**Background**

Small furniture and metal-goods shops still spray by hand. Painters stand in the mist and coat thickness varies from shift to shift. These shops need a six-axis painting robot arm on its own stand, with an automatic spray gun fitted. It must also carry heavier tools when the line changes. A separate control cabinet is already available.

**Goals**

- Carry 10 kg at a reach of 1.5 m, measured from the first axis to the tool flange.
- Turn the three main axes at 150°/s or more and the wrist axes at 220°/s or more.
- Swing through at least 300° about the stand.
- Repeat a position within ±0.2 mm.
- Work on parts whose middle is about 0.9 m above the floor.
- Hold position when power fails, and restart without re-homing after a long shutdown.
- Allow the grease of the three main joints to be changed with the arm on its stand.

**Constraints**

- Volume: 1,000 a year.
- Factory cost of arm and stand: at most €7,000.
- Supply: 220 V, 5.06 kVA, through the cabinet's two size 16B heavy-duty connectors.
- Tool interface: ISO 9409-1-50-4-M6.
- Protection: IP40 overall and IP54 at the wrist, which works in paint mist. Only water-based, non-flammable paint is used.
- Stand and base must fit a floor area of 650 × 550 mm, without cable plugs. The floor is concrete and may be drilled.
- Total mass with stand: at most 220 kg, for the shops' 250 kg hoists.
- The three main axes must stop mechanically if the control fails.

# The design

**What 10 kg at 1.5 m asks of the joints**

1. **Proportions.** The shoulder axis sits 170 mm ahead of the first axis. The upper arm is 650 mm, and the forearm is 634 mm along with a 150 mm offset. That puts the wrist centre at 170 + 650 + 651 = 1,471 mm, and the flange 117 mm further at 1,588 mm. A 375 mm stand raises the shoulder to 863 mm, level with the work, where the reach is greatest.

2. **Load cases.** With the arm level, the payload alone loads the shoulder with 98.1 N × 1.418 m = 139 N m. With links and gun I estimate 411.5 N m. At the elbow the payload takes 75 N m. Forearm, wrist and gun (12 kg), all counted at the wrist centre, add 77 N m.

**Cables through a base that turns 330°**

3. **Hollow first joint.** A motor in line with J1 would be simplest, but it blocks the middle, and the cables would have to loop round the turret. I use a hollow cycloidal reducer with the motor 96 mm behind the axis. A 24:72 spur pair drives it, and a tube with a 38 mm liner bore guards the cables.

4. **Spur pair ahead of the reducer.** The pair has 0.08 mm of play at a 72 mm radius. Divided by the reducer's 32.54, that is 0.054 mm at the flange. On the output side the same play would give 1.8 mm.

**A shoulder with no torque to spare**

5. **A lighter arm, not a larger reducer.** The frame 40 unit is rated at 412 N m. The next frame, used on J1, is 222 mm across, too large for the 206 mm shoulder drum. So the links beyond the shoulder are hollow A356-T6 castings with walls mostly of about 5 to 5.5 mm. An iron upper arm would add some 22 kg at half its length: 22 × 9.81 × 0.325 = 70 N m, which the joint doesn't have.

6. **Iron below the shoulder.** Mass there costs no holding torque. The base is grey iron and the turret, which takes the shoulder's stop load, is ductile iron.

7. **Castings, because of the cost limit.** Milled from solid, the upper arm would start as a block of about 74 kg to leave about 13 kg. Sand casting suits 1,000 a year. It asks for draft, 3 mm of stock on machined faces, and openings that support the cores.

**Drives, axis by axis**

| Axis | Motor | Ratio | Motor torque × ratio | Rated / peak, N m | Speed | Motor speed |
|---|---|---|---|---|---|---|
| J1 | 2 kW | 97.6 | 625 N m | 490 / 1,225 | 190°/s | 3,091 rpm |
| J2 | 2 kW | 105 | 672 N m | 412 / 1,029 | 173°/s | 3,028 rpm |
| J3 | 1 kW | 81 | 259 N m | 167 / 412 | 223°/s | 3,011 rpm |
| J4 | 400 W | 75 | 95 N m | 51 / 127 | 250°/s | 3,125 rpm |
| J5 | 200 W | 66.7 | 43 N m | 21 / 44 | 270°/s | 3,000 rpm |
| J6 | 200 W | 50 | 32 N m | 7 / 23 | 336°/s | 2,800 rpm |

8. **The reducers set the ratings.** Each motor gives more than its reducer's rated torque. J1 carries no weight about its vertical axis, so its torque goes into acceleration. J5 holds the payload at the flange with 98.1 × 0.117 = 11.5 N m. J6 allows a 10 kg tool's centre to lie 7 / 98.1 = 71 mm off its axis. J1 and J2 share one motor type, as do J5 and J6, which helps purchasing.

**A wrist that carries its own motors**

9. **Motors in the forearm.** Moving the J5 and J6 motors back to the elbow would save about 11 N m at the shoulder. But their drive shafts would then need J4's 29 mm bore, which the wrist leads need. The motors lie across the forearm, 125 and 190 mm behind the wrist centre. Toothed belts run in the two cheeks, and J6 continues through hardened mitre gears.

10. **J4's output bearing carries the whole forearm.** I estimate 105 N m of tilt at rest against 258 N m allowed in service. The controller therefore limits payload acceleration to 1.2 g.

**Stopping a runaway**

11. **Steel blocks with rubber pads.** They act at ±169° on J1, 73° back and 98° forward on J2, and 78° up and 88° down on J3. At rest J2 is worst: (1,029 + 411) N m / 0.112 m = 12.9 kN. Its front M10 screw takes 12.9 × 29/20 + 12.9/2 = 25 kN, or 430 MPa over 58 mm². That needs class 10.9, and a 15 mm block where the others have 12 mm. But it only holds an arm already at rest. At 173°/s the payload alone moves at 4.28 m/s and brings ½ × 10 × 4.28² = 92 J; even spread over a pad's full 6 mm, that adds 15 kN and shears the screw. J1 is worse at speed: at 190°/s its payload brings 139 J. Before release, all three stops need metal buffers that crush, because 12.9 kN already squashes a 12 × 12 mm rubber pad flat, at 90 MPa. Buffers, blocks, screws, J1's stop pin and the room for them in the castings must be worked out for the whole arm at full speed and the drives' peak current. The model doesn't have these changes yet: it still has only the rubber pads, with the blocks, screws, pin and castings as they were before the buffers.

**Standing on a small area**

12. **Anchored stand.** With the arm stretched, and base and turret counted as centred, the centre of gravity lies (411 + 57 × 9.81 × 0.17) / (192 × 9.81) = 0.27 m from the first axis. The feet reach only 203 to 237 mm, so a loose stand would tip. Four M12 anchors hold a welded frame of 50 mm steel tube. Its top is milled after welding so that the base sits flat.

**Wiring, mist and grease**

13. **Torsion cables.** At the shortest, J1 twists its cables 165° over 0.45 m between clips and J4 twists its leads 180° over 0.48 m from gland to plug. That is 367° and 375° per metre, above the cables' 360°: the shortest leads of both need longer runs than the model has, and these must be measured before release. Between the turret and elbow glands, one sleeve carries the trunks through the hollow upper arm. Paint and air have their own conduit beside it.

14. **Position memory.** Every motor has a brake and an absolute encoder. Two lithium cells, each behind a diode, keep the turn counts, so one can be changed while the other holds.

15. **Sealing.** Rubber gaskets, squeezed from 2 to 1.6 mm, close the wrist covers. O-rings and lip seals keep grease in the main joints, and each has an inlet and a drain.

**Making the rest**

- Hoods, caps and wrist covers: injection-moulded ABS, 3 mm walls. The volume pays for the moulds.
- J1 gears: 16MnCr5, hobbed, case hardened and ground.
- Wrist shafts, trunnion and tool flange: turned C45.
- Pulleys: turned 6061 with milled grooves.
- Plates, brackets and stop blocks: laser cut.
- Gaskets and stop pads: die cut.
- Bought: motors, reducers, bearings, seals, belts, mitre gears, connectors, cables and gun.

**Assembly and service**

1. Weld, mill and coat the stand, then anchor it.
2. Build the turret with its J1 and J2 drives. Lower it onto the base and bolt the J1 reducer from below.
3. Bolt the base to the stand, then fit the upper arm.
4. Build the elbow on the bench and bolt it to the arm.
5. Build the wrist into the forearm and bolt the forearm to J4. The cheeks hide these screws from a straight driver, so a short key is needed.
6. Pull in the harness, fit the connector plate, grease the joints, fit the battery cover from below and set the zeros with a 4 mm key in the notches.
7. Fit the covers, gun and hoses.

Belts are tensioned by sliding the motor plates in their slots.

**Check against the brief**

- **10 kg at 1.5 m:** reach met, 1,588 mm against 1,500 mm. Holding torque is to be tested: 411.5 of 412 N m at J2 leaves practically no continuous margin. The reducer's mean torque over a cycle must first be worked out from weighed links; above 412 N m they must lose mass. The 411.5 N m includes the gun; with it still fitted, a 10 kg load whose centre lies beyond the flange must be carried with the arm bent.
- **Speeds:** met by ratio, at least 173°/s (150 asked) and 250°/s (220 asked). Four motors run up to 4.2% above their nominal 3,000 rpm, at which J2 still gives 171°/s and J4 240°/s.
- **Swing:** met, 330° against 300°; J1's crush buffers may use up to 30° of it.
- **±0.2 mm:** to be tested.
- **Work height:** met, shoulder at 863 mm; at 900 mm the reach is still 1,588 mm.
- **Holding and restart:** brakes and battery-backed encoders are fitted; holding and battery life to be tested.
- **Grease change on the stand:** met for J1 to J3. J1's drain is reached through the stand, with the battery cover off.
- **Volume:** the processes suit 1,000 a year; output to be tested.
- **Cost:** not costed; quotes must be added up against €7,000. Castings, shared motors and moulded covers serve it.
- **Supply:** 220 V and both connectors met. All axes at rated torque and full speed give 3.9 kW of mechanical power. That leaves 23% of 5.06 kVA for losses and reactive power, less than such drives take, so the controller must cap their joint power; the cap is to be worked out, then tested.
- **Tool interface:** met, four M6 on a 50 mm circle, 31.5 mm recess, 6 mm pin hole.
- **IP40 and IP54:** to be tested. The motors are not explosion protected, so flammable paint stays excluded.
- **Floor area:** met, 556 × 474 mm within 650 × 550 mm.
- **Mass:** met, 182 kg of 220 kg.
- **Mechanical stops:** fitted, but not met at full speed, where J2's front screw shears; to be tested with the crush buffers. The pads cushion teaching speed only. After a full-speed crash, buffers, block, pads and screws are renewed, and on J1 the pin.
- **Open limit:** with the gun fitted, J6 turns fully round only while the wrist is nearly straight. The buyer must be asked whether that will do, and hasn't answered yet; if not, the gun bracket must change.

design.py (build123d, millimetres) builds the pieces and their assembly, and ends with product, the parts list, where each made piece names the folder of its shop programs. Its other words: bodies: what moves as one, the first standing still; joins: how the copies of a body hold; joints: a tree, each at 0 in the pose drawn; stops: copies that meet at the end of a range; couples: gears, screws, belts and cables; cables: drawn only; order: each copy with the way it comes from, and how far; show: about six seconds of the product at work; stands: false if it is held, hung or bolted down; mounted: what a wall, door or bench holds; yearly: how many are made in a year; spec: the ratings, loads, sizes and flows of such a product; drives: what moves each axis; tools: tool points with their payload. Part 1 of 4:

FILE: design.py
"""Six-axis spraying arm, 10 kg at 1.5 m, on its stand.

Every link is drawn in its own frame: X forward, Y to the robot's left, Z up when all axes are at zero.
"""
from collections import namedtuple
from functools import cache
from math import acos, asin, atan2, cos, degrees, dist, hypot, pi, radians, sin, sqrt, tan

from build123d import *


# ---------------------------------------------------------------- axes
J2_X, J2_Z, UPPER, OFFSET, FORE, HAND = 170, 488, 650, 150, 634, 117
A1, A2, A3, A4, A5, A6 = 19, 0, 37, -38, 90, 0
RANGES = [(-165, 165), (-70, 95), (-75, 85), (-180, 180), (-115, 115), (-360, 360)]

# ---------------------------------------------------------------- shop standards
STOCK = 3  # machining allowance on castings
DRAFT = tan(radians(1.5))
FIT = 0.04  # a spigot is this much under its bore
GRIP = 0.01  # a bearing ring is this much tight
SLIP = 0.02  # a shaft is this much under its hub's bore
PIN_PLAY = 0.03  # a dowel's free end has a hole this much over its size
PIN_GRIP = {4: 0.02, 6: 0.02, 10: 0.03, 12: 0.03}  # and its fast end one this much under
FLOAT = 0.2  # room at the end of a stack, so that the joint faces shut first
LEAD = 0.8  # lead-in chamfer of a seat
BREAK = 0.3  # cut edges that a hand meets are broken by so much
PITCH = {3: 0.5, 4: 0.7, 5: 0.8, 6: 1, 8: 1.25, 10: 1.5, 12: 1.75, 14: 2, 16: 2, 20: 2.5}
TAP_DRILL = {3: 2.5, 4: 3.3, 5: 4.2, 6: 5, 8: 6.8, 10: 8.5, 12: 10.2, 14: 12, 16: 14}
CLEAR = {3: 3.4, 4: 4.5, 5: 5.5, 6: 6.6, 8: 9, 10: 11, 12: 13.5, 14: 15.5, 16: 18}
CAP_HEAD = {3: (5.5, 2.5), 4: (7, 3), 5: (8.5, 4), 6: (10, 5), 8: (13, 6), 10: (16, 8), 14: (21, 12), 16: (24, 14)}  # ISO 4762: head, key
DRILL_POINT = tan(radians(20))  # 140 degree drills
CORD, GROOVE_W, GROOVE_DEEP = 2, 2.8, 1.5  # O-rings and their grooves
TUBE_RING, HUB_RING = 65, 44  # bores of the O-rings on the carriers' faces, inside their screws
HARD_WASHER = {10: (10.5, 18, 1.6), 14: (15, 24, 2.5)}  # ISO 7092: bore, outside, thickness
COPPER_WASHER = (10.2, 16, 1)  # DIN 7603 A
GREASE_PORT = 6  # thread of the nipples and the drain plugs
NOTCH_W, NOTCH_L = 4, 5  # zero notches: at an axis' zero a 4 mm key drops into those of both its links
EARTH_SCREW = 5
BOTTOM = (Align.CENTER, Align.CENTER, Align.MIN)


# ---------------------------------------------------------------- drawing aids
def side(way, origin=(0, 0, 0)):
    """A sketch plane that looks out of a link; heights on it are measured along that way."""
    normal, across = {"up": ((0, 0, 1), (1, 0, 0)), "down": ((0, 0, -1), (1, 0, 0)), "left": ((0, 1, 0), (1, 0, 0)),
                      "right": ((0, -1, 0), (1, 0, 0)), "front": ((1, 0, 0), (0, 1, 0)), "rear": ((-1, 0, 0), (0, 1, 0))}[way]
    return Plane(origin, across, normal)


def slope(x, z, angle):
    """A sketch plane through (x, z) that rises toward the front by the angle."""
    return Plane((x, 0, z), (cos(radians(angle)), 0, sin(radians(angle))), (-sin(radians(angle)), 0, cos(radians(angle))))


UP, DOWN, LEFT, RIGHT, FRONT, REAR = map(side, ("up", "down", "left", "right", "front", "rear"))


def polar(r, angle, at=(0, 0)):
    return at[0] + r * cos(radians(angle)), at[1] + r * sin(radians(angle))


def bolt_circle(d, count, start=0, at=(0, 0)):
    return [polar(d / 2, start + k * 360 / count, at) for k in range(count)]


def corners(dx, dy, at=(0, 0)):
    return [(at[0] + i * dx, at[1] + j * dy) for i, j in ((1, 1), (-1, 1), (-1, -1), (1, -1))]


def outline(points):
    """A closed wire through corners (x, y) or (x, y, fillet radius)."""
    turns = []
    for k, (x, y, *r) in enumerate(points):
        here = Vector(x, y)
        back, on = ((Vector(*points[i % len(points)][:2]) - here).normalized() for i in (k - 1, k + 1))
        if r and r[0]:
            half = acos(back.dot(on)) / 2
            turns.append([here + back * (r[0] / tan(half)), here + (back + on).normalized() * (r[0] / sin(half) - r[0]), here + on * (r[0] / tan(half))])
        else:
            turns.append([here])
    edges = []
    for turn, following in zip(turns, turns[1:] + turns[:1]):
        if len(turn) == 3:
            edges.append(Edge.make_three_point_arc(*turn))
        edges.append(Edge.make_line(turn[-1], following[0]))
    return Wire(edges)


def hull_spans(circles):
    """The tangents, from point to point, of a band round circles (x, y, r) that are listed anticlockwise."""
    spans = []
    for (x0, y0, r0), (x1, y1, r1) in zip(circles, circles[1:] + circles[:1]):
        out = degrees(atan2(y1 - y0, x1 - x0) - acos((r0 - r1) / hypot(x1 - x0, y1 - y0)))
        spans.append((polar(r0, out, (x0, y0)), polar(r1, out, (x1, y1)), out))
    return spans


def hull(circles, grow=0):
    """The wire of that band: a circle, slot, teardrop or rounded rectangle."""
    circles = [(x, y, r + grow) for x, y, r in circles]
    if len(circles) == 1:
        return Wire.make_circle(circles[0][2], Plane((*circles[0][:2], 0)))
    spans, edges = hull_spans(circles), []
    for (x, y, r), (_, start, a0), (end, further, a1) in zip(circles, spans[-1:] + spans, spans):
        edges += [Edge.make_three_point_arc(start, polar(r, a0 + (a1 - a0) % 360 / 2, (x, y)), end), Edge.make_line(end, further)]
    return Wire(edges)


def disc(d, at=(0, 0)):
    return [(*at, d / 2)]


def oblong(x0, x1, half, r, y=0):
    return [(x1 - r, y + half - r, r), (x0 + r, y + half - r, r), (x0 + r, y - half + r, r), (x1 - r, y - half + r, r)]


def prism(plane, wire, low, high):
    return Solid.extrude(Face(plane.offset(low).location * wire), plane.z_dir * (high - low))


def stepped(plane, circles, levels):
    """A drafted body: the band round the circles, grown by so much at each (height, growth)."""
    if len(circles) == 1:
        x, y, r = circles[0]
        return turned([(0, levels[0][0]), *[(r + grow, h) for h, grow in levels], (0, levels[-1][0])], plane, (x, y))
    return Solid.make_loft([plane.offset(h).location * hull(circles, grow) for h, grow in levels], ruled=True)


def half_section(points):
    return Face(Plane.XZ.location * outline(points))


def turned(points, plane=UP, at=(0, 0)):
    """The body of revolution of corners (r, height) about the plane's normal."""
    return plane.location * Pos(*at) * Solid.revolve(half_section(points), 360, Axis.Z)


def flowing(rows, count):
    """Sections at even steps on curves through the rows that never overshoot them."""
    steps = [dist(a, b) for a, b in zip(rows, rows[1:])]
    rates = [[(v - u) / h for u, v in zip(a, b)] for a, b, h in zip(rows, rows[1:], steps)]
    slopes = [rates[0], *([2 * p * q / (p + q) if p * q > 0 else 0 for p, q in zip(a, b)] for a, b in zip(rates, rates[1:])), rates[-1]]
    out = []
    for i in range(count):
        s, k = i * sum(steps) / (count - 1), 0
        while k < len(steps) - 1 and s > steps[k]:
            s, k = s - steps[k], k + 1
        t, h = s / steps[k], steps[k]
        out.append([(1 + 2 * t) * (1 - t) ** 2 * a + t * (1 - t) ** 2 * h * p + t * t * (3 - 2 * t) * b + t * t * (t - 1) * h * q
                    for a, b, p, q in zip(rows[k], rows[k + 1], slopes[k], slopes[k + 1])])
    return out


def cast_section(a, b, r):
    """Corners of a rounded box section, 2a along the parting and 2b across it, with draft on both halves."""
    lean = a - b * DRAFT
    return [(a, 0), (lean, b, r), (-lean, b, r), (-a, 0), (-lean, -b, r), (lean, -b, r)]


class Recess(namedtuple("Recess", "plane circles floor top lead", defaults=[0])):
    """A machined face, seat or pocket: all within the band round the circles is cut away from top down to floor."""

    def solids(self):
        if self.lead:
            return [stepped(self.plane, self.circles, [(self.floor, 0), (self.top - self.lead, 0), (self.top, self.lead)])]
        return [prism(self.plane, hull(self.circles), self.floor, self.top)]


class Holes(namedtuple("Holes", "plane points top d depth kind", defaults=["drill"])):
    """Holes from the height top: "drill" and "ream" go through, "flat" is a counterbore, "pin" and "tap" are blind, "tap through" is not."""

    def drill_depth(self):
        return self.depth + (3 * PITCH[self.d] if self.kind == "tap" else 1.5 * (self.kind == "pin"))

    def drill_size(self):
        return TAP_DRILL[self.d] if "tap" in self.kind else round(self.d - 0.2, 1) if self.kind in ("ream", "pin") else self.d

    def solids(self):
        r, end = self.d / 2, self.top - self.depth
        profile = [(0, self.top), (r, self.top), (r, end), (0, end)]
        if self.kind in ("tap", "pin"):
            core, floor = self.drill_size() / 2, self.top - self.drill_depth()
            profile[3:] = [(core, end), (core, floor), (0, floor - core * DRILL_POINT)]
        return [turned(profile, self.plane, at) for at in self.points]

    def places(self, height):
        """Where the screws of these holes stand, with their heads at that height."""
        return [self.plane.location * Pos(*at, height) for at in self.points]

    def threads(self, male=False):
        return [{"male": male, "d": self.d, "pitch": PITCH[self.d], "from": list(a.position), "to": list(b.position)}
                for a, b in zip(self.places(self.top), self.places(self.top - self.depth))]


def grease_port(name, plane, at, top, length):
    """A drilled way into a reducer's chamber, tapped at its mouth."""
    return {f"{name} way": Holes(plane, [at], top, TAP_DRILL[GREASE_PORT], length), f"{name} tap": Holes(plane, [at], top, GREASE_PORT, 12, "tap through")}


def zero_notch(plane, angle, r, face, long=NOTCH_L):
    """A notch in the rim of a joint face, in to the radius r."""
    return Recess(plane, [(*polar(r + k, angle), NOTCH_W / 2) for k in (NOTCH_W / 2, 13)], face - long, face + 0.5)


def spigot_work(name, plane, at, d, face, floor):
    """The seat of a pilot, with a step at its mouth for the O-ring that the flange squeezes."""
    return {f"{name} O-ring seat": Recess(plane, disc(d + 2 * GROOVE_W, at), face - GROOVE_DEEP, face), f"{name} seat": Recess(plane, disc(d, at), floor, face - GROOVE_DEEP, LEAD)}


def radial(angle, *circles):
    """Circles (outward, across, radius) that lie along a ray at this angle."""
    return [(*polar(across, angle + 90, polar(out, angle)), r) for out, across, r in circles]


def cuts(*features):
    return [solid for feature in features for solid in feature.solids()]


def on(plane, height=0, at=(0, 0), turn=0):
    return plane.location * Pos(*at, height) * Rot(0, 0, turn)


FLIP = Rot(180, 0, 0)

# ---------------------------------------------------------------- bought drives
# They have their frames' outer and mounting sizes; windings, teeth, cranks and races are left out
# Right-angle plugs: the socket's size; width, length and height of the body; rise: a boss under it. A power plug fits no encoder's socket.
Plug = namedtuple("Plug", "name socket w length h lead bought grams rise", defaults=[0])
LARGE_PLUG = Plug("Large power plug", 20, 30, 48, 30, 10, "keyed right-angle servo power plug, 6-pole, 500 V 35 A", 70, 5)
SMALL_PLUG = Plug("Small power plug", 14, 20, 26, 13, 8, "keyed low right-angle servo power plug, 6-pole, 250 V 7 A, 20 A for 3 s", 9)
ENCODER_PLUG = Plug("Encoder plug", 10, 15, 20, 11, 6, "keyed low right-angle encoder plug, 7-pole, shielded, 30 V 1 A", 5)
SOCKET_DEEP = 3
Servo = namedtuple("Servo", "name size corner circle screw pilot pilot_h shaft shaft_l key tip_screw flange stator brake encoder plug grams")
SERVO_2000 = Servo("AC servo motor 2 kW 220 V 6.4 Nm 3000 rpm, shaft oil seal, thermal protector, 24 V brake, 17-bit absolute encoder", 130, 165, 145, 8, 110, 6, 22, 55, 6, 6, 13, 125, 45, 30, LARGE_PLUG, (5400, 2200, 1400, 300))
SERVO_1000 = Servo("AC servo motor 1 kW 220 V 3.2 Nm 3000 rpm, shaft oil seal, thermal protector, 24 V brake, 17-bit absolute encoder", 80, 105, 90, 6, 70, 5, 19, 35, 6, 5, 8, 92, 30, 23, SMALL_PLUG, (1950, 800, 650, 150))
SERVO_400 = Servo("AC servo motor 400 W 220 V 1.27 Nm 3000 rpm, thermal protector, 24 V brake, 17-bit absolute encoder", 60, 80, 70, 5, 50, 3, 14, 30, 5, 5, 7, 70, 30, 22, SMALL_PLUG, (880, 380, 360, 80))
SERVO_200 = SERVO_400._replace(name="AC servo motor 200 W 220 V 0.64 Nm 3000 rpm, thermal protector, 24 V brake, 17-bit absolute encoder", stator=50, brake=28, grams=(560, 240, 330, 80))
SHAFT_SHOULDER = 0.5  # stands out of the pilot
KEY_OUT = {2: 1, 3: 1.4, 5: 2.3, 6: 2.8}  # DIN 6885: depth of the hub's keyway
KEY, MITRE_KEY, KEY_L, KEY_IN = 3, 2, 10, {2: 1.2, 3: 1.8}  # DIN 6885 A: the keys of the wrist's pulleys and gears, and the depth of their seats

# heights from the face that seats on the link, toward the output
Cycloid = namedtuple("Cycloid", "name outside pilot pilot_l flange nose carrier length bore screw case_holes out_screw out_holes ratio grams")
RV1 = Cycloid("hollow cycloidal reducer, frame 50, 32.54:1", 222, 182, 14, 26, 44, 150, 54, 49, 8, bolt_circle(204, 8, 22.5), 10, bolt_circle(120, 8, 22.5), 32.54, (6200, 7700, 700))
RV2 = Cycloid("cycloidal reducer, frame 40, 105:1", 190, 160, 18, 24, 48, 135, 58, 33, 8, bolt_circle(175, 16, 11.25), 14,
              [polar(52, a + b) for a in (0, 180) for b in (-29, 0, 29)], 105, (3900, 5100, 300))
RV3 = Cycloid("cycloidal reducer, frame 20, 81:1", 145, 124, 16, 20, 39, 105, 49, 29, 6, bolt_circle(135, 16, 11.25), 10,
              [polar(36, a + b) for a in (0, 180) for b in (-34, 0, 34)], 81, (1900, 2600, 200))
INPUT_GEARS = {RV2.name: (32, 8, 62, 20, 92), RV3.name: (28, 6, 42, 16, 77)}  # shank, from, to; pinion, to: heights from the motor's face

Wave = namedtuple("Wave", "name outside pilot output length screw case_holes out_screw out_holes flange ratio grams")
# J4's bearing carries 105 N m of tilt at rest and may carry 258 in service: the controller keeps the payload's acceleration under 1.2 g. A stop at peak torque gives 320, a fifth of its static rating.
HD4 = Wave("hollow strain wave reducer, size 25, 50:1, crossed-roller output bearing for 258 Nm of tilt", 107, 82, 85, 36, 4, bolt_circle(97, 12, 15), 5, bolt_circle(66, 8), (0, 14), 50, (800, 880, 420))
HD5 = Wave("strain wave reducer with input shaft, size 17, 50:1", 79, 63, 38, 18, 4, bolt_circle(71, 8, 22.5), 5, bolt_circle(27, 6), (-8, 0), 50, (430, 150, 100))
HD6 = Wave("strain wave reducer, size 14, 50:1", 73, 38, 31, 31, 4, bolt_circle(65, 6, 30), 4, bolt_circle(23, 6), (0, 8), 50, (350, 120, 50))

Bearing = namedtuple("Bearing", "bore outside width")
B6002, B61811, B61812 = Bearing(15, 32, 9), Bearing(55, 72, 9), Bearing(60, 78, 10)
SEAL_J1, SEAL_J4 = Bearing(48, 62, 8), Bearing(85, 110, 12)

# HTD 5M belt stages
BELT_PITCH, BELT_W, BELT_T, PITCH_LINE = 5, 9, 1.7, 0.57
PULLEY_W, PULLEY_FLANGE, PULLEY_RIM, PULLEY_AT = 14, 2, 2.5, 14  # PULLEY_AT: from the motor's face
GROOVE_R, GROOVE_DEPTH = 1.6, 2.2
Stage = namedtuple("Stage", "driver driven length")
BELT4, BELT5, BELT6 = Stage(24, 36, 280), Stage(18, 24, 355), Stage(24, 24, 500)
FLAT = 0.6  # depth of a shaft's flat


def pulley_r(teeth):
    return teeth * BELT_PITCH / (2 * pi) - PITCH_LINE


def centres(stage):
    """The distance between a stage's shafts."""
    straight = stage.length - (stage.driver + stage.driven) * BELT_PITCH / 2
    return (straight + sqrt(straight ** 2 - 8 * (pulley_r(stage.driven) - pulley_r(stage.driver)) ** 2)) / 4


def motor_holes(motor, at=(0, 0), turn=0):
    return bolt_circle(motor.circle, 4, 45 + turn, at)


# ---------------------------------------------------------------- stops of J1, J2 and J3
# One block serves J1 and J3, and J2 has a heavier one. The nose reaches across the joint's seam, with a rubber pad on each side
STOP_W, STOP_T, STOP_NOSE, STOP_TAIL, STOP_SCREWS, STOP_SCREW = 20, 12, 17, 35, (9, 27), 8
Block = namedtuple("Block", "thickness tail screws screw screw_l tap_deep")  # the screws are of class 10.9
BLOCK, J2_BLOCK = Block(STOP_T, STOP_TAIL, STOP_SCREWS, STOP_SCREW, 25, 15), Block(15, 39, (9, 29), 10, 30, 17.5)
BUFFER_T, BUFFER_L, BUFFER_AT, OVERRUN = 6, 12, -10, 3  # OVERRUN: degrees from the end of the range to the stop
STOP_HALF = STOP_W / 2 + BUFFER_T
Stop = namedtuple("Stop", "angle r seam zero_angle hub_r block")  # where the block and the zero notch lie round the axis; the arm's hub under the nose
J2_STOP, J3_STOP = Stop(-45, 106, 85, -28, 103.2, J2_BLOCK), Stop(0, 84, 95, -22, 81.4, BLOCK)


def stop_plane(stop, x=0, z=0):
    return slope(x, z, stop.angle - 90)


def stop_pads(stop, plane):
    """The cast pads for the block and for the zero notch."""
    return [prism(plane, hull(radial(stop.angle, *oblong(stop.r - 16, stop.r + STOCK, STOP_W / 2 + 3, 3))), stop.seam - stop.block.tail - 2, stop.seam + STOCK),
            prism(plane, hull(radial(stop.zero_angle, *oblong(stop.r - 16, stop.hub_r + 0.6, 7, 2))), stop.seam - 16, stop.seam + STOCK)]


def stop_work(stop, plane, x=0, z=0):
    block = stop.block
    return {"stop flat": Recess(plane, radial(stop.angle, (stop.r + 10, 26, 10), (stop.r + 10, -26, 10)), stop.seam - block.tail - 3, stop.seam + 1),
            "stop taps": Holes(stop_plane(stop, x, z), [(0, y - stop.seam) for y in block.screws], stop.r, block.screw, block.tap_deep, "tap"),
            "zero notch": zero_notch(plane, stop.zero_angle, stop.hub_r - 4, stop.seam)}


def stop_boss(stop, plane):
    """Backs the block's rear screw, inside the wall."""
    return prism(plane, hull(radial(stop.angle, *oblong(stop.r - 24, stop.r, 11, 5))), stop.seam - stop.block.tail - 1, stop.seam - 15)


# ---------------------------------------------------------------- stand
STAND, STAND_H, TUBE, TUBE_WALL, TUBE_R = 380, 375, 50, 3, 4
TOP_SHEET, TOP_T, TOP_OVER, TOP_HOLE = 20, 19, 2, 260
TOP_RAIL_H, LOW_RAIL_Z = 30, 145
FOOT_L, FOOT_W, FOOT_T, FOOT_OUT, ANCHOR_OUT = 104, 76, 10, 20, 53
LEG_AT = (STAND - TUBE) / 2
LEG_L, RAIL_L = STAND_H - TOP_T - FOOT_T, STAND - 2 * TUBE
BASE_BOLTS = corners(152, 152)  # they run into the hollow of the legs, clear of the welds
TOP_TAPS = Holes(UP, BASE_BOLTS, TOP_T, 16, TOP_T, "tap through")
BASE_PIN, BASE_PINS = (10, 24), [(110, 150), (-110, -150)]  # a round pin and a diamond pin
TOP_PINS = Holes(UP, [(y, -x) for x, y in BASE_PINS], TOP_T, BASE_PIN[0] - PIN_GRIP[BASE_PIN[0]], BASE_PIN[1] / 2, "pin")


def vent(h, z=0):
    """Lets the air out of a tube while it is welded shut."""
    return Holes(RIGHT, [(0, z)], h / 2, 4, TUBE_WALL)


LEG_VENT, TOP_RAIL_VENT, LOW_RAIL_VENT = vent(TUBE, LOW_RAIL_Z - FOOT_T - LEG_L / 2), vent(TOP_RAIL_H), vent(TUBE)


def square_tube(w, h, length, hole):
    with BuildPart() as tube:
        with BuildSketch():
            RectangleRounded(w, h, TUBE_R)
            RectangleRounded(w - 2 * TUBE_WALL, h - 2 * TUBE_WALL, TUBE_R - TUBE_WALL, mode=Mode.SUBTRACT)
        extrude(amount=length / 2, both=True)
        add(cuts(hole), mode=Mode.SUBTRACT)
    return tube.part


def make_leg():
    return square_tube(TUBE, TUBE, LEG_L, LEG_VENT)


def make_top_rail():
    return square_tube(TUBE, TOP_RAIL_H, RAIL_L, TOP_RAIL_VENT)


def make_low_rail():
    return square_tube(TUBE, TUBE, RAIL_L, LOW_RAIL_VENT)


TOP_OUTLINE = oblong(-STAND / 2 - TOP_OVER, STAND / 2 + TOP_OVER, STAND / 2 + TOP_OVER, 5)
TOP_SEAT = Recess(UP, oblong(-STAND / 2 - 10, STAND / 2 + 10, STAND / 2 + 10, 5), TOP_T, TOP_SHEET)  # milled flat after welding
FOOT_OUTLINE = oblong(FOOT_OUT - FOOT_L / 2, FOOT_OUT + FOOT_L / 2, FOOT_W / 2, 4)
ANCHOR_HOLE = disc(14, (ANCHOR_OUT, 0))


def plate(circles, thickness, windows=(), holes=()):
    with BuildPart() as sheet:
        with BuildSketch():
            add(Face(hull(circles)))
            for window in windows:
                add(Face(hull(window)), mode=Mode.SUBTRACT)
        extrude(amount=thickness)
        if holes:
            add(cuts(*holes), mode=Mode.SUBTRACT)
    return sheet.part


def make_top_plate():
    with BuildPart() as top:
        add(plate(TOP_OUTLINE, TOP_SHEET, [disc(TOP_HOLE)], [TOP_SEAT]))
        chamfer(top.faces().filter_by(Plane.XY).edges(), BREAK)
        add(cuts(TOP_TAPS, TOP_PINS), mode=Mode.SUBTRACT)
    return top.part


def make_foot():
    return plate(FOOT_OUTLINE, FOOT_T, [ANCHOR_HOLE])


# ---------------------------------------------------------------- base
FLANGE_T, FLANGE_HALF, BASE_H = 18, 170, 188
CONE_FOOT, CONE_TOP, CONE_Z, BASE_WALL = 158, 135, 138, 7
BOX_X, BOX_HALF, BOX_H = 315, 80, 165
DECK_UNDER, J1_SEAT = 122, 196
DECK = J1_SEAT - RV1.length
TUBE_FLANGE, TUBE_FLANGE_T, TUBE_BORE, TUBE_TOP = 70, 6, 42, 268
EARTH_AT = (-44, 0)  # on the bare face under the deck
BOX_Z = BOX_H / 2 + 2  # middle of the connector plate
PLATE_SCREWS = [(y, z) for y in (-73, 73) for z in (-68, 0, 68)]
BOX_FACE = side("rear", (0, 0, BOX_Z))
BOX_WINDOW = oblong(-67, 67, 70, 10)
HATCH_D, HATCH_T, HATCH_SCREWS = 226, 13, bolt_circle(240, 6, 30)  # the opening in the sole, which the bottom cover shuts
J1_DRAIN_AT, DRAIN_RING = (0, -45), 8  # under the carrier's grease way, at the bottom of the chamber
J1_STOP_X, J1_STOP_Z = -129.5, 173  # the block lies in a notch of the rim, behind
STOP_PIN, STOP_PIN_R = (12, 40), 119.5  # it hangs from the turret inside the base's rim
J1_ZERO_ANGLE, J1_ZERO_R = 90, 131
CLIP_X, CLIP_BOSS, LANE_X = 32, 9, 16  # a pair of P-clips side by side: their screws, the wall under the heads and their middles
BASE_CLIP_X = -202

BASE_WORK = {
    "sole": Recess(DOWN, oblong(-BOX_X - 20, FLANGE_HALF + 10, FLANGE_HALF + 10, 5), 0, 10),
    "screw face": Recess(DOWN, disc(146), -DECK_UNDER, -DECK_UNDER + 6),
    "earth tap": Holes(DOWN, [EARTH_AT], -DECK_UNDER, EARTH_SCREW, 10, "tap"),
    "cover taps": Holes(DOWN, HATCH_SCREWS, 0, 4, 8, "tap"),
    "clip holes": Holes(DOWN, [(BASE_CLIP_X, way * CLIP_X) for way in (1, -1)], 0, CLEAR[5], CLIP_BOSS + 1),
    **grease_port("J1 drain", DOWN, (J1_DRAIN_AT[0], -J1_DRAIN_AT[1]), -DECK_UNDER, DECK - DECK_UNDER),
    "drain seal seat": Holes(UP, [J1_DRAIN_AT], DECK, DRAIN_RING + 2 * CORD, GROOVE_DEEP, "flat"),
    "rim": Recess(UP, disc(2 * CONE_TOP + 10), BASE_H, BASE_H + 6),
    "zero notch": zero_notch(UP, J1_ZERO_ANGLE, J1_ZERO_R, BASE_H),
    "stop seat": Recess(UP, [(J1_STOP_X + x, 0, STOP_W / 2 + 0.2) for x in (STOP_NOSE, -STOP_TAIL - 8)], J1_STOP_Z, BASE_H + 1),
    "stop taps": Holes(UP, [(J1_STOP_X - x, 0) for x in STOP_SCREWS], J1_STOP_Z, STOP_SCREW, BLOCK.tap_deep, "tap"),
    "deck": Recess(UP, disc(176), DECK + 4, DECK + 10),
    "carrier seat": Recess(UP, disc(RV1.carrier), DECK, DECK + 4, LEAD),
    "tube seat": Recess(UP, disc(TUBE_FLANGE), DECK - TUBE_FLANGE_T, DECK, LEAD),
    "cable way": Recess(UP, disc(48), DECK_UNDER - 1, DECK),
    "carrier holes": Holes(UP, RV1.out_holes, DECK, CLEAR[RV1.out_screw], DECK - DECK_UNDER),
    "spot faces": Holes(UP, BASE_BOLTS, FLANGE_T + 4, 34, 4, "flat"),
    "bolt holes": Holes(UP, BASE_BOLTS, FLANGE_T, CLEAR[16], FLANGE_T),
    "jack holes": Holes(UP, [(x, y - 34 * y / abs(y)) for x, y in corners(150, 140)], FLANGE_T + 2, 10, FLANGE_T + 2, "tap through"),
    "dowel holes": Holes(UP, BASE_PINS, FLANGE_T + 2, BASE_PIN[0] + PIN_PLAY, FLANGE_T + 2, "ream"),
    "box face": Recess(BOX_FACE, oblong(-BOX_HALF - 10, BOX_HALF + 10, BOX_H / 2 + 12, 5), BOX_X, BOX_X + 12),
    "plate taps": Holes(BOX_FACE, PLATE_SCREWS, BOX_X, 5, 11, "tap"),
}


def base_flange(inset):
    a, waist = FLANGE_HALF - inset, FLANGE_HALF - 14 - inset
    quarter = [(a, 0, 140), (waist, 66, 90), (a, 104, 50), (a, a, 24), (104, a, 50), (66, waist, 90)]
    return outline([(*polar(hypot(x, y), degrees(atan2(y, x)) + 90 * k), r) for k in range(4) for x, y, r in quarter])


@cache
def base_outside():
    top = FLANGE_T + 2
    with BuildPart() as body:
        loft([Face(Pos(0, 0, -STOCK) * base_flange(0)), Face(Pos(0, 0, top) * base_flange(1))], ruled=True)
        add(turned([(0, 0), (CONE_FOOT + 2, 0), (CONE_FOOT + 1, top + 1), (CONE_TOP + 1, CONE_Z, 200), (CONE_TOP, BASE_H + STOCK), (0, BASE_H + STOCK)]))
        box = oblong(-BOX_X - STOCK - 5 - 8, -100, BOX_HALF + 4, 12)
        add(stepped(UP, box, [(-STOCK, 0), (BOX_H - 4, -4), (BOX_H - 1.2, -5.2), (BOX_H, -8)]) & Solid.make_box(500, 400, 400, Plane((-BOX_X - STOCK, -200, -100))))
        add(stepped(UP, oblong(J1_STOP_X - STOP_TAIL - 4, -120, STOP_W / 2 + 7, 5), [(BOX_H - 2, 0.5), (J1_STOP_Z + STOCK, 0)]))
        collar = CONE_TOP - BASE_WALL
        add(turned([(0, DECK + 4 + STOCK), (82, DECK + 4 + STOCK), (85, CONE_Z), (collar - 2, CONE_Z, 6), (collar, BASE_H + 6), (0, BASE_H + 6)]), mode=Mode.SUBTRACT)
    return body.part


@cache
def base_room():
    under = DECK_UNDER - STOCK
    with BuildPart() as room:
        add(turned([(0, -STOCK), (HATCH_D / 2, -STOCK), (HATCH_D / 2, HATCH_T), (CONE_FOOT - 7, HATCH_T, 5), (CONE_TOP - 5, under + 8, 10), (76, under + 8), (70, under), (20, under), (20, DECK + 4 + STOCK), (0, DECK + 4 + STOCK)]))
        add(prism(BOX_FACE, hull(BOX_WINDOW), CONE_FOOT - 4, BOX_X + 10))
        add(stepped(BOX_FACE, BOX_WINDOW, [(CONE_FOOT, 1), (CONE_FOOT + 6, 5.5), (BOX_X - 24, 5.5), (BOX_X - 16, -1)]))
        add(prism(BOX_FACE, hull(oblong(-66, 66, 52, 10, 16)), 90, CONE_FOOT - 2))
        add(prism(UP, hull(oblong(J1_STOP_X - STOP_TAIL - 3, -140, 12, 5)), J1_STOP_Z - 25, BOX_H), mode=Mode.SUBTRACT)
    return room.part


def casting(outside, room, work):
    with BuildPart() as part:
        add(outside)
        add(room, mode=Mode.SUBTRACT)
        add(cuts(*[f for f in work.values() if not isinstance(f, Holes)]), mode=Mode.SUBTRACT)
        add(cuts(*[f for f in work.values() if isinstance(f, Holes)]), mode=Mode.SUBTRACT)
    return part.part


def make_base():
    return casting(base_outside(), base_room(), BASE_WORK)


# ---------------------------------------------------------------- turret
RING_Z, RING_R, BEAD_R, BEAD_Z, COLUMN_R = 191, 139, 147, 246, 135
# height, rear, front, half width
NECK_ROWS = [(245, -135, 135, 135), (290, -134, 137, 134), (335, -128, 148, 132), (362, -100, 163, 120), (385, -40, 185, 92), (410, 20, 215, 74)]
NECK_ROOM = [(270, -125, 126, 125), (300, -124, 129, 125), (332, -119, 138, 123), (356, -93, 149, 113), (378, -40, 165, 86)]
DRUM_R, DRUM_RIGHT, DRUM_LEFT, DRUM_WALL = 103, J2_STOP.seam, 135, 8
TAIL = (-95, -96, 45)  # the drum's tail, from J2: forward, up, radius
BACK_X, BACK_Z, BACK_SLOPE, BACK_HALF, BACK_L = -182, 300, 44, 82, 350
MODULE, WHEEL_TEETH, PINION_TEETH, WHEEL_Z, WHEEL_W = 2, 72, 24, 220, 16  # J1 spur stage
J1_MOTOR = (-MODULE * (WHEEL_TEETH + PINION_TEETH) / 2, 0)
J1_MOTOR_Z, J2_MOTOR_H, J2_MOTOR_TURN, J1_BEARING_Z = 296, 44, 225, 241
GLAND_AT, GLAND_H, GLAND_BORE, GLAND_FLANGE, GLAND_CIRCLE = (20, 322), 148, 36, 60, 49
SHOULDER = (J2_X, 0, J2_Z)
J2_RIGHT, J2_LEFT = side("right", SHOULDER), side("left", SHOULDER)
BACK = slope(BACK_X, BACK_Z, BACK_SLOPE)
DRUM = [(0, 0, DRUM_R), TAIL]
DRUM_FROM_LEFT = [(x, -y, r) for x, y, r in DRUM]
CAP2_INSET = DRUM_LEFT * tan(radians(1.2))
CAP2_SCREWS = [polar(DRUM_R - 8.5, a) for a in (50, -20, -85, -150)] + [polar(TAIL[2] - 8.5, 135, (TAIL[0], -TAIL[1]))]
HOOD1_SCREWS = [(u, v) for u in (55, 165, 275) for v in (-76, 76)]
GREASE_WAY = slope(BEAD_R, BEAD_Z, -77)
J2_DRAIN, J2_DRAIN_Y = slope(J2_X, J2_Z, -157.5), 61  # under the drum
POST_X, POST_Y, POST_PITCH = -22, 42, 14  # the harness post stands beside the J1 motor

TURRET_WORK = {
    "skirt": Recess(DOWN, disc(2 * BEAD_R), -RING_Z, -RING_Z + 6),
    "case face": Recess(DOWN, disc(RV1.outside + 2), -J1_SEAT, -RING_Z),
    "case seat": Recess(DOWN, disc(RV1.pilot), -J1_SEAT - RV1.pilot_l - 2, -J1_SEAT, LEAD),
    "bearing face": Recess(DOWN, disc(B61812.outside + 10), -J1_BEARING_Z + 1, -J1_BEARING_Z + 6),
    "bearing seat": Recess(DOWN, disc(B61812.outside - GRIP), -J1_BEARING_Z - B61812.width, -J1_BEARING_Z + 1, LEAD),
    "ring relief": Recess(DOWN, disc(70), -J1_BEARING_Z - B61812.width - 1, -J1_BEARING_Z),
    "seal seat": Recess(DOWN, disc(SEAL_J1.outside), -J1_BEARING_Z - B61812.width - 1 - SEAL_J1.width, -J1_BEARING_Z - B61812.width - 1, LEAD),
    "tube way": Recess(DOWN, disc(52), -TUBE_TOP, -J1_BEARING_Z),
    "J1 taps": Holes(DOWN, RV1.case_holes, -J1_SEAT, RV1.screw, 17, "tap"),
    "J1 motor face": Recess(UP, oblong(J1_MOTOR[0] - 67, J1_MOTOR[0] + 67, 67, 25), J1_MOTOR_Z, J1_MOTOR_Z + 5),
    **spigot_work("J1 motor", UP, J1_MOTOR, SERVO_2000.pilot, J1_MOTOR_Z, J1_MOTOR_Z - 7),
    "post face": Recess(UP, [(x, POST_Y, 25) for x in (POST_X - 4, -60)], J1_MOTOR_Z, J1_MOTOR_Z + 5),
    "post taps": Holes(UP, [(POST_X, POST_Y + way * POST_PITCH / 2) for way in (1, -1)], J1_MOTOR_Z, 5, 10, "tap"),
    "stop pin hole": Holes(DOWN, [(STOP_PIN_R, 0)], -RING_Z, STOP_PIN[0] - PIN_GRIP[STOP_PIN[0]], J1_STOP_Z + STOP_PIN[1] - RING_Z, "pin"),
    "J1 zero notch": zero_notch(DOWN, -J1_ZERO_ANGLE, J1_ZERO_R, -RING_Z),
    "J1 motor taps": Holes(UP, motor_holes(SERVO_2000, J1_MOTOR), J1_MOTOR_Z, SERVO_2000.screw, 14.5, "tap"),
    "J2 face": Recess(J2_RIGHT, disc(2 * DRUM_R + 18), DRUM_RIGHT, DRUM_RIGHT + 5),
    "J2 seat": Recess(J2_RIGHT, disc(RV2.pilot), DRUM_RIGHT - RV2.pilot_l - 1, DRUM_RIGHT, LEAD),
    "J2 taps": Holes(J2_RIGHT, RV2.case_holes, DRUM_RIGHT, RV2.screw, 18.5, "tap"),
    "gland face": Recess(RIGHT, disc(GLAND_FLANGE + 10, GLAND_AT), GLAND_H, GLAND_H + 5),
    "gland bore": Recess(RIGHT, disc(GLAND_BORE, GLAND_AT), GLAND_H - 36, GLAND_H, LEAD),
    "gland taps": Holes(RIGHT, bolt_circle(GLAND_CIRCLE, 4, 45, GLAND_AT), GLAND_H, 4, 9.5, "tap"),
    "cap face": Recess(J2_LEFT, [(x, y, r + 2) for x, y, r in DRUM_FROM_LEFT], DRUM_LEFT, DRUM_LEFT + 5),
    "cap taps": Holes(J2_LEFT, CAP2_SCREWS, DRUM_LEFT, 4, 9.5, "tap"),
    "J2 motor face": Recess(J2_LEFT, disc(172), -J2_MOTOR_H, -J2_MOTOR_H + 5),
    **spigot_work("J2 motor", J2_LEFT, (0, 0), SERVO_2000.pilot, -J2_MOTOR_H, RV2.pilot_l - DRUM_RIGHT),
    "J2 motor taps": Holes(J2_LEFT, motor_holes(SERVO_2000, turn=J2_MOTOR_TURN), -J2_MOTOR_H, SERVO_2000.screw, 14.5, "tap"),
    "hood face": Recess(BACK, oblong(-15, BACK_L + 40, BACK_HALF + 1, 5), 0, 8),
    "hood taps": Holes(BACK, HOOD1_SCREWS, 0, 4, 9.5, "tap"),
    **stop_work(J2_STOP, J2_RIGHT, J2_X, J2_Z),
    **grease_port("J1 inlet", GREASE_WAY, (0, 0), 0.5, 56),
    **grease_port("J2 drain", J2_DRAIN, (0, -J2_DRAIN_Y), DRUM_R - 1, 48),
}


def on_back(u, h):
    point = BACK.from_local_coords((u, 0, h))
    return point.X, point.Z


def neck(rows, count):
    return Solid.make_loft([Pos((rear + front) / 2, 0, z) * Wire.make_ellipse((front - rear) / 2, half) for z, rear, front, half in flowing(rows, count)])


@cache
def turret_outside():
    low = RING_Z - STOCK
    lean = tan(radians(1.2))
    with BuildPart() as body:
        add(turned([(0, low), (RING_R - 1, low), (RING_R, BEAD_Z - 10, 6), (BEAD_R, BEAD_Z - 4, 4), (BEAD_R, BEAD_Z + 4, 4), (COLUMN_R - 5, BEAD_Z + 18), (0, BEAD_Z + 18)]))
        add(neck(NECK_ROWS, 9))
        add(stepped(J2_RIGHT, DRUM, [(-DRUM_LEFT - STOCK, -(DRUM_LEFT + STOCK) * lean), (0, 0), (DRUM_RIGHT - 2, -(DRUM_RIGHT - 2) * lean)]))
        add(stepped(J2_RIGHT, disc(2 * DRUM_R - 6), [(DRUM_RIGHT - 10, 0), (DRUM_RIGHT + STOCK, -0.4)]))
        add(stop_pads(J2_STOP, J2_RIGHT))
        back = [(*on_back(-3, STOCK), 0), (-128, BEAD_Z - 2, 0), (90, 300, 0), (130, J2_Z + 86, 0), (*on_back(BACK_L, STOCK), 0)]
        shrunk = [(*on_back(-1, STOCK), 0), (-126, BEAD_Z, 0), (88, 302, 0), (130, J2_Z + 83, 0), (*on_back(BACK_L - 2, STOCK), 0)]
        loft([Face(on(RIGHT, h) * outline(points)) for h, points in ((-BACK_HALF, shrunk), (0, back), (BACK_HALF, shrunk))], ruled=True)
        add(stepped(RIGHT, disc(GLAND_FLANGE + 4, GLAND_AT), [(100, 2), (GLAND_H + STOCK, 0)]))
    return body.part


@cache
def turret_room():
    low, roof, floor, gutter = RING_Z - STOCK, J1_BEARING_Z - 3, J1_SEAT + 30, J1_SEAT + 8
    race, lip, shoulder = B61812.outside / 2 - STOCK, SEAL_J1.outside / 2 - STOCK, J1_BEARING_Z + B61812.width - STOCK
    with BuildPart() as room:
        add(turned([(0, TUBE_TOP - 2), (38, TUBE_TOP - 2, 4), (50, roof + 11, 4), (90, roof + 11, 12), (92, floor, 6), (111, floor, 6), (113, gutter, 6),
                    (RING_R - 9, gutter, 6), (RING_R - 9, BEAD_Z + 4), (COLUMN_R - 13, NECK_ROOM[0][0] + 12), (0, NECK_ROOM[0][0] + 12)]))
        add(neck(NECK_ROOM, 7))
        add(prism(UP, hull(oblong(104, 160, 52, 26)), NECK_ROOM[-1][0] - 2, NECK_ROOM[-1][0] + 12))
        add(prism(RIGHT, outline([on_back(13, 6), on_back(13, -8), (-120, BEAD_Z + 20), (45, BEAD_Z + 20), (45, 400), on_back(296, -8), on_back(296, 6)]), 11 - BACK_HALF, BACK_HALF - 11))
        add(prism(RIGHT, outline([(30, 380), (110, 400), (125, 545, 8), (*on_back(330, -10), 20), on_back(280, -10)]), 11 - BACK_HALF, 56))
        add(stepped(J2_LEFT, DRUM_FROM_LEFT, [(-56, -DRUM_WALL - 7), (-50, -DRUM_WALL - 1), (0, -DRUM_WALL), (DRUM_LEFT - 24, -DRUM_WALL - 2), (DRUM_LEFT - 14, -14), (DRUM_LEFT + STOCK, -14)]))
        add(stepped(FRONT, disc(18, (BACK_HALF - 14, NECK_ROOM[-1][0])), [(0, -5), (15, 0), (50, 0)]))  # cores out the knot of back, neck and tail
        add(prism(RIGHT, outline([(70, gutter - 2), (RING_R, gutter - 2), (RING_R, BEAD_Z + 9), (70, roof + 4)]), -12, 12), mode=Mode.SUBTRACT)
        add(stop_boss(J2_STOP, J2_RIGHT), mode=Mode.SUBTRACT)
        add(prism(RIGHT, hull(oblong(74, 96, 5, 2, roof - 5.5)), -5, 5))
        add(stepped(J2_LEFT, disc(166), [(-60, 1), (-J2_MOTOR_H + STOCK, 0)]), mode=Mode.SUBTRACT)
        add(stepped(UP, oblong(J1_MOTOR[0] - 66, J1_MOTOR[0] + 66, 66, 26), [(J1_MOTOR_Z - 22, 0), (J1_MOTOR_Z + STOCK, 0)]), mode=Mode.SUBTRACT)
        add(prism(UP, hull(oblong(-50, POST_X + 11, 15, 6, POST_Y)), J1_MOTOR_Z - 16, J1_MOTOR_Z + STOCK), mode=Mode.SUBTRACT)
        add(stepped(UP, disc(86, J1_MOTOR), [(gutter - 2, 0), (J1_MOTOR_Z - 36, 0), (J1_MOTOR_Z - 20, 16)]), mode=Mode.SUBTRACT)
        add(turned([(0, low), (RV1.outside / 2 - 1, low), (RV1.outside / 2 - 1, J1_SEAT - STOCK), (RV1.pilot / 2 - STOCK, J1_SEAT - STOCK), (RV1.pilot / 2 - STOCK, J1_SEAT + 13),
                    (80, J1_SEAT + 13), (80, roof, 4), (race, roof), (race - 0.5, shoulder), (lip, shoulder), (lip - 0.5, shoulder + SEAL_J1.width), (23, shoulder + SEAL_J1.width), (23, TUBE_TOP), (0, TUBE_TOP)]))
        add(stepped(UP, disc(64, J1_MOTOR), [(WHEEL_Z - 5, 0), (J1_MOTOR_Z - 34, 0), (J1_MOTOR_Z - 14, 16), (J1_MOTOR_Z - 4, 20), (J1_MOTOR_Z + 5, 20)]))
        add(turned([(0, J2_MOTOR_H - 5), (52, J2_MOTOR_H - 5), (52, DRUM_RIGHT - 16), (RV2.pilot / 2 - STOCK, DRUM_RIGHT - 16), (RV2.pilot / 2 - STOCK, DRUM_RIGHT + STOCK), (0, DRUM_RIGHT + STOCK)], J2_RIGHT))
    return room.part


def make_turret():
    return casting(turret_outside(), turret_room(), TURRET_WORK)


# ---------------------------------------------------------------- upper arm
ARM_PARTING, ARM_WALL, ELBOW_RIGHT = 140, 5.5, J3_STOP.seam
# along the arm, half width, inner face, outer face, bevel, flute
ARM_ROWS = [(0, 104, 90, 216, 22, 1), (60, 99, 91, 225, 24, 1), (110, 90, 102, 233, 25, 1), (170, 80, 121, 239, 25, 3), (250, 73, 129, 242, 24, 4),
            (330, 70, 130, 240, 24, 4), (420, 70, 125, 231, 23, 4), (510, 73, 114, 214, 22, 2), (580, 78, 104, 202, 20, 1), (UPPER, 82, 100, 191, 19, 1)]
J3_RIGHT, J3_LEFT = side("right", (0, 0, UPPER)), side("left", (0, 0, UPPER))
WEB2, WEB3 = 30, 15
CARRIER2, CARRIER3 = DRUM_RIGHT + RV2.length, ELBOW_RIGHT + RV3.length
SCOOP2, SCOOP3 = [(0, 0, 71), (0, 84, 32)], [(0, 0, 53), (0, -76, 40)]
ARM_BOSSES, ARM_BOSS_H = [(-34, 176), (34, 176)], 242
ARM_EARTH_AT = (0, 56)  # on the lower scoop's floor, behind the conduits
CLIP_ROWS = {"low": (140, 233), "high": (510, 212)}  # along the arm, seat of the screws' heads
ARM_SCREWS = {name: ([(-CLIP_X, z), (CLIP_X, z)], h) for name, (z, h) in CLIP_ROWS.items()}


def hub_work(name, inner, outer, rv, stop, web):
    seat = stop.seam
    face, spot = seat + rv.length, HARD_WASHER[rv.out_screw][1] + 1
    return {
        f"{name} zero notch": zero_notch(inner, -stop.zero_angle, stop.hub_r - 4, -seat - 3, NOTCH_L + 2),
        f"{name} rim": Recess(inner, disc(rv.outside + 22), -seat - 3, -seat + 2),
        f"{name} skirt": Recess(inner, disc(rv.outside + 3), -seat - rv.flange - rv.screw - 3, -seat - 3, LEAD),
        f"{name} nose room": Recess(inner, disc(rv.pilot + 5), -face + 6, -seat - 3),
        f"{name} seat": Recess(inner, disc(rv.carrier), -face, -face + 6, LEAD),
        f"{name} O-ring seat": Recess(inner, disc(HUB_RING + 2 * CORD), -face - GROOVE_DEEP, -face),
        f"{name} holes": Holes(inner, rv.out_holes, -face, CLEAR[rv.out_screw], web),
        f"{name} spot faces": Holes(outer, rv.out_holes, face + web + 4, spot, 4, "flat"),
        f"{name} plug face": Holes(outer, [(0, 0)], face + web + 4, spot, 4, "flat"),
        f"{name} grease tap": Holes(outer, [(0, 0)], face + web, 10, web, "tap through"),
    }


ARM_WORK = {
    **hub_work("J2", LEFT, RIGHT, RV2, J2_STOP, WEB2),
    **hub_work("J3", J3_LEFT, J3_RIGHT, RV3, J3_STOP, WEB3),
    "earth face": Holes(RIGHT, [(ARM_EARTH_AT[0], ARM_EARTH_AT[1] + 6.5)], CARRIER2 + WEB2 + 4, 25, 4, "flat"),
    "earth tap": Holes(RIGHT, [ARM_EARTH_AT], CARRIER2 + WEB2, EARTH_SCREW, 10, "tap"),
    **{f"{name} spots": Holes(RIGHT, points, h + 6, 12, 6, "flat") for name, (points, h) in ARM_SCREWS.items()},
    **{f"{name} clip holes": Holes(RIGHT, points, h, CLEAR[5], CLIP_BOSS) for name, (points, h) in ARM_SCREWS.items()},
}


def arm_half(w, inner, outer, bevel, flute):
    """Half of the arm's section, (forward, left): ribbed inside, bevelled and fluted outside."""
    return [(9, 0.75 * flute - inner, 6), (17, -inner, 6), (w - (ARM_PARTING - inner) * DRAFT, -inner, 3), (w, -ARM_PARTING), (w - (outer - bevel - ARM_PARTING) * 2 * DRAFT, bevel - outer, 22),
            (w - bevel, -outer, 14), (20, -outer, 12), (9, flute - outer, 12)]


def arm_section(z, *sizes):
    half = arm_half(*sizes)
    return Pos(0, 0, z) * outline(half + [(-x, *rest) for x, *rest in reversed(half)])


def arm_end(z, *sizes, way):
    half = arm_half(*sizes)
    face = Face(Pos(0, 0, z) * outline([(0, half[0][1]), *half, (0, half[-1][1])]))
    return Solid.revolve(face, 180, Axis((0, 0, z), (0, way, 0)))


def stop_lug(plane, stop, angle, way):
    """A rib on the hub that meets the stop's pad when the block lies at this angle; way: the side of the block."""
    def section(h, grow, sunk=0):
        circles = [(stop.r + 5, STOP_HALF + 4), (stop.r - 4, STOP_HALF + 16), (stop.r - 18, STOP_HALF + 18), (stop.r - 14, STOP_HALF + 4)]
        return plane.offset(h).location * hull(radial(angle, *[(out - sunk, way * across, 4) for out, across in circles[::way]]), grow)

    return Solid.make_loft([section(stop.seam + 4, 0), section(ARM_PARTING, 1.2), section(ARM_PARTING + 24, -1, 13)], ruled=True)


@cache
def arm_outside():
    with BuildPart() as body:
        add(Solid.make_loft([arm_section(*row) for row in flowing(ARM_ROWS, 14)]))
        add(arm_end(*ARM_ROWS[0], way=1))
        add(arm_end(*ARM_ROWS[-1], way=-1))
        for plane, r, seat in ((RIGHT, ARM_ROWS[0][1], DRUM_RIGHT), (J3_RIGHT, ARM_ROWS[-1][1], ELBOW_RIGHT)):
            add(stepped(plane, disc(2 * r), [(seat, -5.4 + 1.5), (seat + 40, -3)]))
        for plane, stop, angles in ((RIGHT, J2_STOP, RANGES[1]), (J3_RIGHT, J3_STOP, [-end for end in RANGES[2][::-1]])):
            track, reach = stop.seam + STOP_NOSE + 2.5, stop.r + STOP_T + 4
            add(turned([(stop.hub_r, stop.seam - 1), (stop.hub_r + 0.5, track, 2), (reach, track, 10), (reach + 30, stop.seam - 1)], plane), mode=Mode.SUBTRACT)
            add([stop_lug(plane, stop, stop.angle + end + way * OVERRUN, way) for end, way in zip(angles, (-1, 1))])
        add([stepped(RIGHT, disc(26, at), [(ARM_BOSS_H - 7, 3), (ARM_BOSS_H, 0)]) for at in ARM_BOSSES])
        add(prism(FRONT, outline([(-230, 56), (-186, -110), (-240, -110)]), -120, 120), mode=Mode.SUBTRACT)
        add(prism(FRONT, outline([(-200, UPPER - 22), (-210, UPPER + 90), (-163, UPPER + 90)]), -120, 120), mode=Mode.SUBTRACT)
        for plane, rv, seat in ((RIGHT, RV2, DRUM_RIGHT), (J3_RIGHT, RV3, ELBOW_RIGHT)):
            skirt, nose = seat + rv.flange + rv.screw, seat + rv.length - 9
            add(turned([(0, seat - 1), (rv.outside / 2 - 1, seat - 1), (rv.outside / 2 - 2, skirt), (rv.pilot / 2, skirt), (rv.pilot / 2 - 1, nose), (0, nose)], plane), mode=Mode.SUBTRACT)
    return body.part


@cache
def arm_room():
    sections = []
    for z, w, inner, outer, bevel, flute in flowing(ARM_ROWS[2:-1], 12):
        w, outer = w - ARM_WALL, outer - ARM_WALL
        half = [(9, 0.75 * flute - inner - ARM_WALL, 6), (17, -inner - ARM_WALL, 6), (w, -inner - ARM_WALL, 5), (w - 3.5, bevel - 3 - outer, 16), (w - bevel + 3, -outer, 9), (22, -outer, 10), (10, flute - outer, 10)]
        sections.append(Pos(0, 0, z) * outline(half + [(-x, y, r) for x, y, r in reversed(half)]))
    floor2, floor3 = CARRIER2 + WEB2 + 2, CARRIER3 + WEB3 + 2
    with BuildPart() as room:
        add(Solid.make_loft(sections))
        add(stepped(J3_RIGHT, disc(RV3.outside + 20), [(ELBOW_RIGHT, 0), (CARRIER3 - 14, 0), (CARRIER3, -9), (floor3 + 1, -9)]), mode=Mode.SUBTRACT)
        for plane, stop in ((RIGHT, J2_STOP), (J3_RIGHT, J3_STOP)):
            add(stepped(plane, disc(2 * (stop.r + STOP_T + 16)), [(stop.seam, 10), (stop.seam + STOP_NOSE + 2.5 + ARM_WALL, -8)]), mode=Mode.SUBTRACT)
        add([stepped(RIGHT, disc(16, at), [(h - CLIP_BOSS, 0), (h + 6, 3)]) for points, h in ARM_SCREWS.values() for at in points], mode=Mode.SUBTRACT)
        add(stepped(RIGHT, SCOOP2, [(floor2, -4), (floor2 + 4, 0), (ARM_PARTING + 120, 8)]))
        add(stepped(J3_RIGHT, SCOOP3, [(floor3, -3), (floor3 + 3, 0), (ARM_PARTING + 120, 9)]))
        add(prism(UP, hull(oblong(-42, 42, 20, 12, -floor2 - 22)), 50, 130))
    return room.part


def make_upper_arm():
    return casting(arm_outside(), arm_room(), ARM_WORK)

# ---------------------------------------------------------------- elbow
# bottom x, z; top x, z; half width; corner radius
ELBOW_ROWS = [(127, 90, 127, 210, 60, 58), (104, 70, 106, 217, 67, 62), (74, 32, 84, 224, 76, 62), (16, 12, 60, 230, 83, 56),
              (-50, 20, 38, 233, 86, 47), (-110, 42, 21, 234, 86, 39), (-156, 66, 10, 234, 84, 34)]
ELBOW_WALL, NOSE_X, J4_SEAT, BULKHEAD, CHIN_X = 5, 124, 92, 12, 100  # under the bulkhead the core reaches forward to CHIN_X
BARREL_R, BARREL_END_R, BARREL_LEFT = 78, 67, 120
J3_MOTOR_H, J3_DRAIN_Y, J4_MOTOR_X, PLATE_T = 58, 72, 44, 6
J4_MOTOR_Z = OFFSET - centres(BELT4)
J4_FRONT, J4_REAR = side("front", (0, 0, OFFSET)), side("rear", (0, 0, J4_MOTOR_Z))
J4_PLATE_SCREWS = [(y, z) for y in (-42, 42) for z in (2, -22)]
_bx, _bz, _tx, _tz = ELBOW_ROWS[-1][:4]
NAPE_SLOPE, NAPE_L = degrees(atan2(_tz - _bz, _tx - _bx)), hypot(_tz - _bz, _tx - _bx)
NAPE = slope(_bx, _bz, NAPE_SLOPE).offset(-STOCK)
HOOD3_SCREWS = [(u, v) for u in (58, 176) for v in (-75, 75)]
CAP3_SCREWS = bolt_circle(2 * BARREL_END_R - 11, 4, 45)
PAD_X0, PAD_X1, PAD_HALF, PAD_Z = 44, 110, 24, 238
ELBOW_GLAND = (0, 152)
J4_ZERO_ANGLE = 90

ELBOW_WORK = {
    "J3 face": Recess(RIGHT, disc(2 * BARREL_R + 24), ELBOW_RIGHT, ELBOW_RIGHT + 5),
    "J3 seat": Recess(RIGHT, disc(RV3.pilot), ELBOW_RIGHT - RV3.pilot_l - 1, ELBOW_RIGHT, LEAD),
    "J3 taps": Holes(RIGHT, RV3.case_holes, ELBOW_RIGHT, RV3.screw, 17, "tap"),
    "gland face": Recess(RIGHT, disc(GLAND_FLANGE + 10, ELBOW_GLAND), ELBOW_RIGHT, ELBOW_RIGHT + 5),
    "gland bore": Recess(RIGHT, disc(GLAND_BORE, ELBOW_GLAND), ELBOW_RIGHT - 24, ELBOW_RIGHT, LEAD),
    "gland taps": Holes(RIGHT, bolt_circle(GLAND_CIRCLE, 4, 45, ELBOW_GLAND), ELBOW_RIGHT, 4, 9.5, "tap"),
    "cap face": Recess(LEFT, disc(2 * BARREL_END_R + 6), BARREL_LEFT, BARREL_LEFT + 5),
    "cap taps": Holes(LEFT, CAP3_SCREWS, BARREL_LEFT, 4, 9.5, "tap"),
    "J3 motor face": Recess(LEFT, disc(108), -J3_MOTOR_H, -J3_MOTOR_H + 5),
    **spigot_work("J3 motor", LEFT, (0, 0), SERVO_1000.pilot, -J3_MOTOR_H, RV3.pilot_l - ELBOW_RIGHT),
    "J3 motor taps": Holes(LEFT, motor_holes(SERVO_1000), -J3_MOTOR_H, SERVO_1000.screw, 14, "tap"),
    "nose": Recess(J4_FRONT, disc(150), NOSE_X, NOSE_X + 5),
    "J4 room": Recess(J4_FRONT, disc(SEAL_J4.outside), J4_SEAT, NOSE_X, LEAD),
    "J4 seat": Recess(J4_FRONT, disc(HD4.pilot), J4_SEAT - BULKHEAD - 1, J4_SEAT, LEAD),
    "J4 taps": Holes(J4_FRONT, HD4.case_holes, J4_SEAT, HD4.screw, BULKHEAD + 1, "tap through"),
    "J4 zero notch": zero_notch(J4_FRONT, J4_ZERO_ANGLE, SEAL_J4.outside / 2 + 2.5, NOSE_X),
    **stop_work(J3_STOP, RIGHT),
    "plate face": Recess(J4_REAR, oblong(-54, 54, 22, 8, -10), -J4_MOTOR_X - PLATE_T, -J4_MOTOR_X - PLATE_T + 5),
    "plate taps": Holes(J4_REAR, J4_PLATE_SCREWS, -J4_MOTOR_X - PLATE_T, 4, 9.5, "tap"),
    "pad": Recess(UP, oblong(PAD_X0 - 6, PAD_X1 + 6, PAD_HALF + 6, 3), PAD_Z, PAD_Z + 5),
    "pad taps": Holes(UP, corners(22, 15, ((PAD_X0 + PAD_X1) / 2, 0)), PAD_Z, 6, 9.5, "tap"),
    "hood face": Recess(NAPE, oblong(-10, NAPE_L + 10, 100, 5), 0, 6),
    "hood taps": Holes(NAPE, HOOD3_SCREWS, 0, 4, 9.5, "tap"),
    **grease_port("J3 drain", DOWN, (0, J3_DRAIN_Y), BARREL_R - 1, 43),
}


def elbow_section(bx, bz, tx, tz, half, r, wall=0):
    plane = slope((bx + tx) / 2, (bz + tz) / 2, degrees(atan2(tz - bz, tx - bx)))
    return plane.location * outline(cast_section(hypot(tx - bx, tz - bz) / 2 - 1.35 * wall, half - wall, r - 1.35 * wall))


@cache
def elbow_outside():
    with BuildPart() as body:
        add(Solid.make_loft([elbow_section(*row) for row in flowing(ELBOW_ROWS, 11)]))
        add(stepped(LEFT, disc(2 * BARREL_R), [(-ELBOW_RIGHT - STOCK, -2), (0, 0), (40, -1.5), (BARREL_LEFT + STOCK, BARREL_END_R - BARREL_R)]))
        add(stop_pads(J3_STOP, RIGHT))
        add(stepped(RIGHT, disc(GLAND_FLANGE + 4, ELBOW_GLAND), [(70, 1), (ELBOW_RIGHT + STOCK, 0)]))
        add(stepped(RIGHT, oblong(PAD_X0, PAD_X1, 18, 4, PAD_Z + STOCK - 18), [(-PAD_HALF, -0.6), (0, 0), (PAD_HALF, -0.6)]))
    return body.part
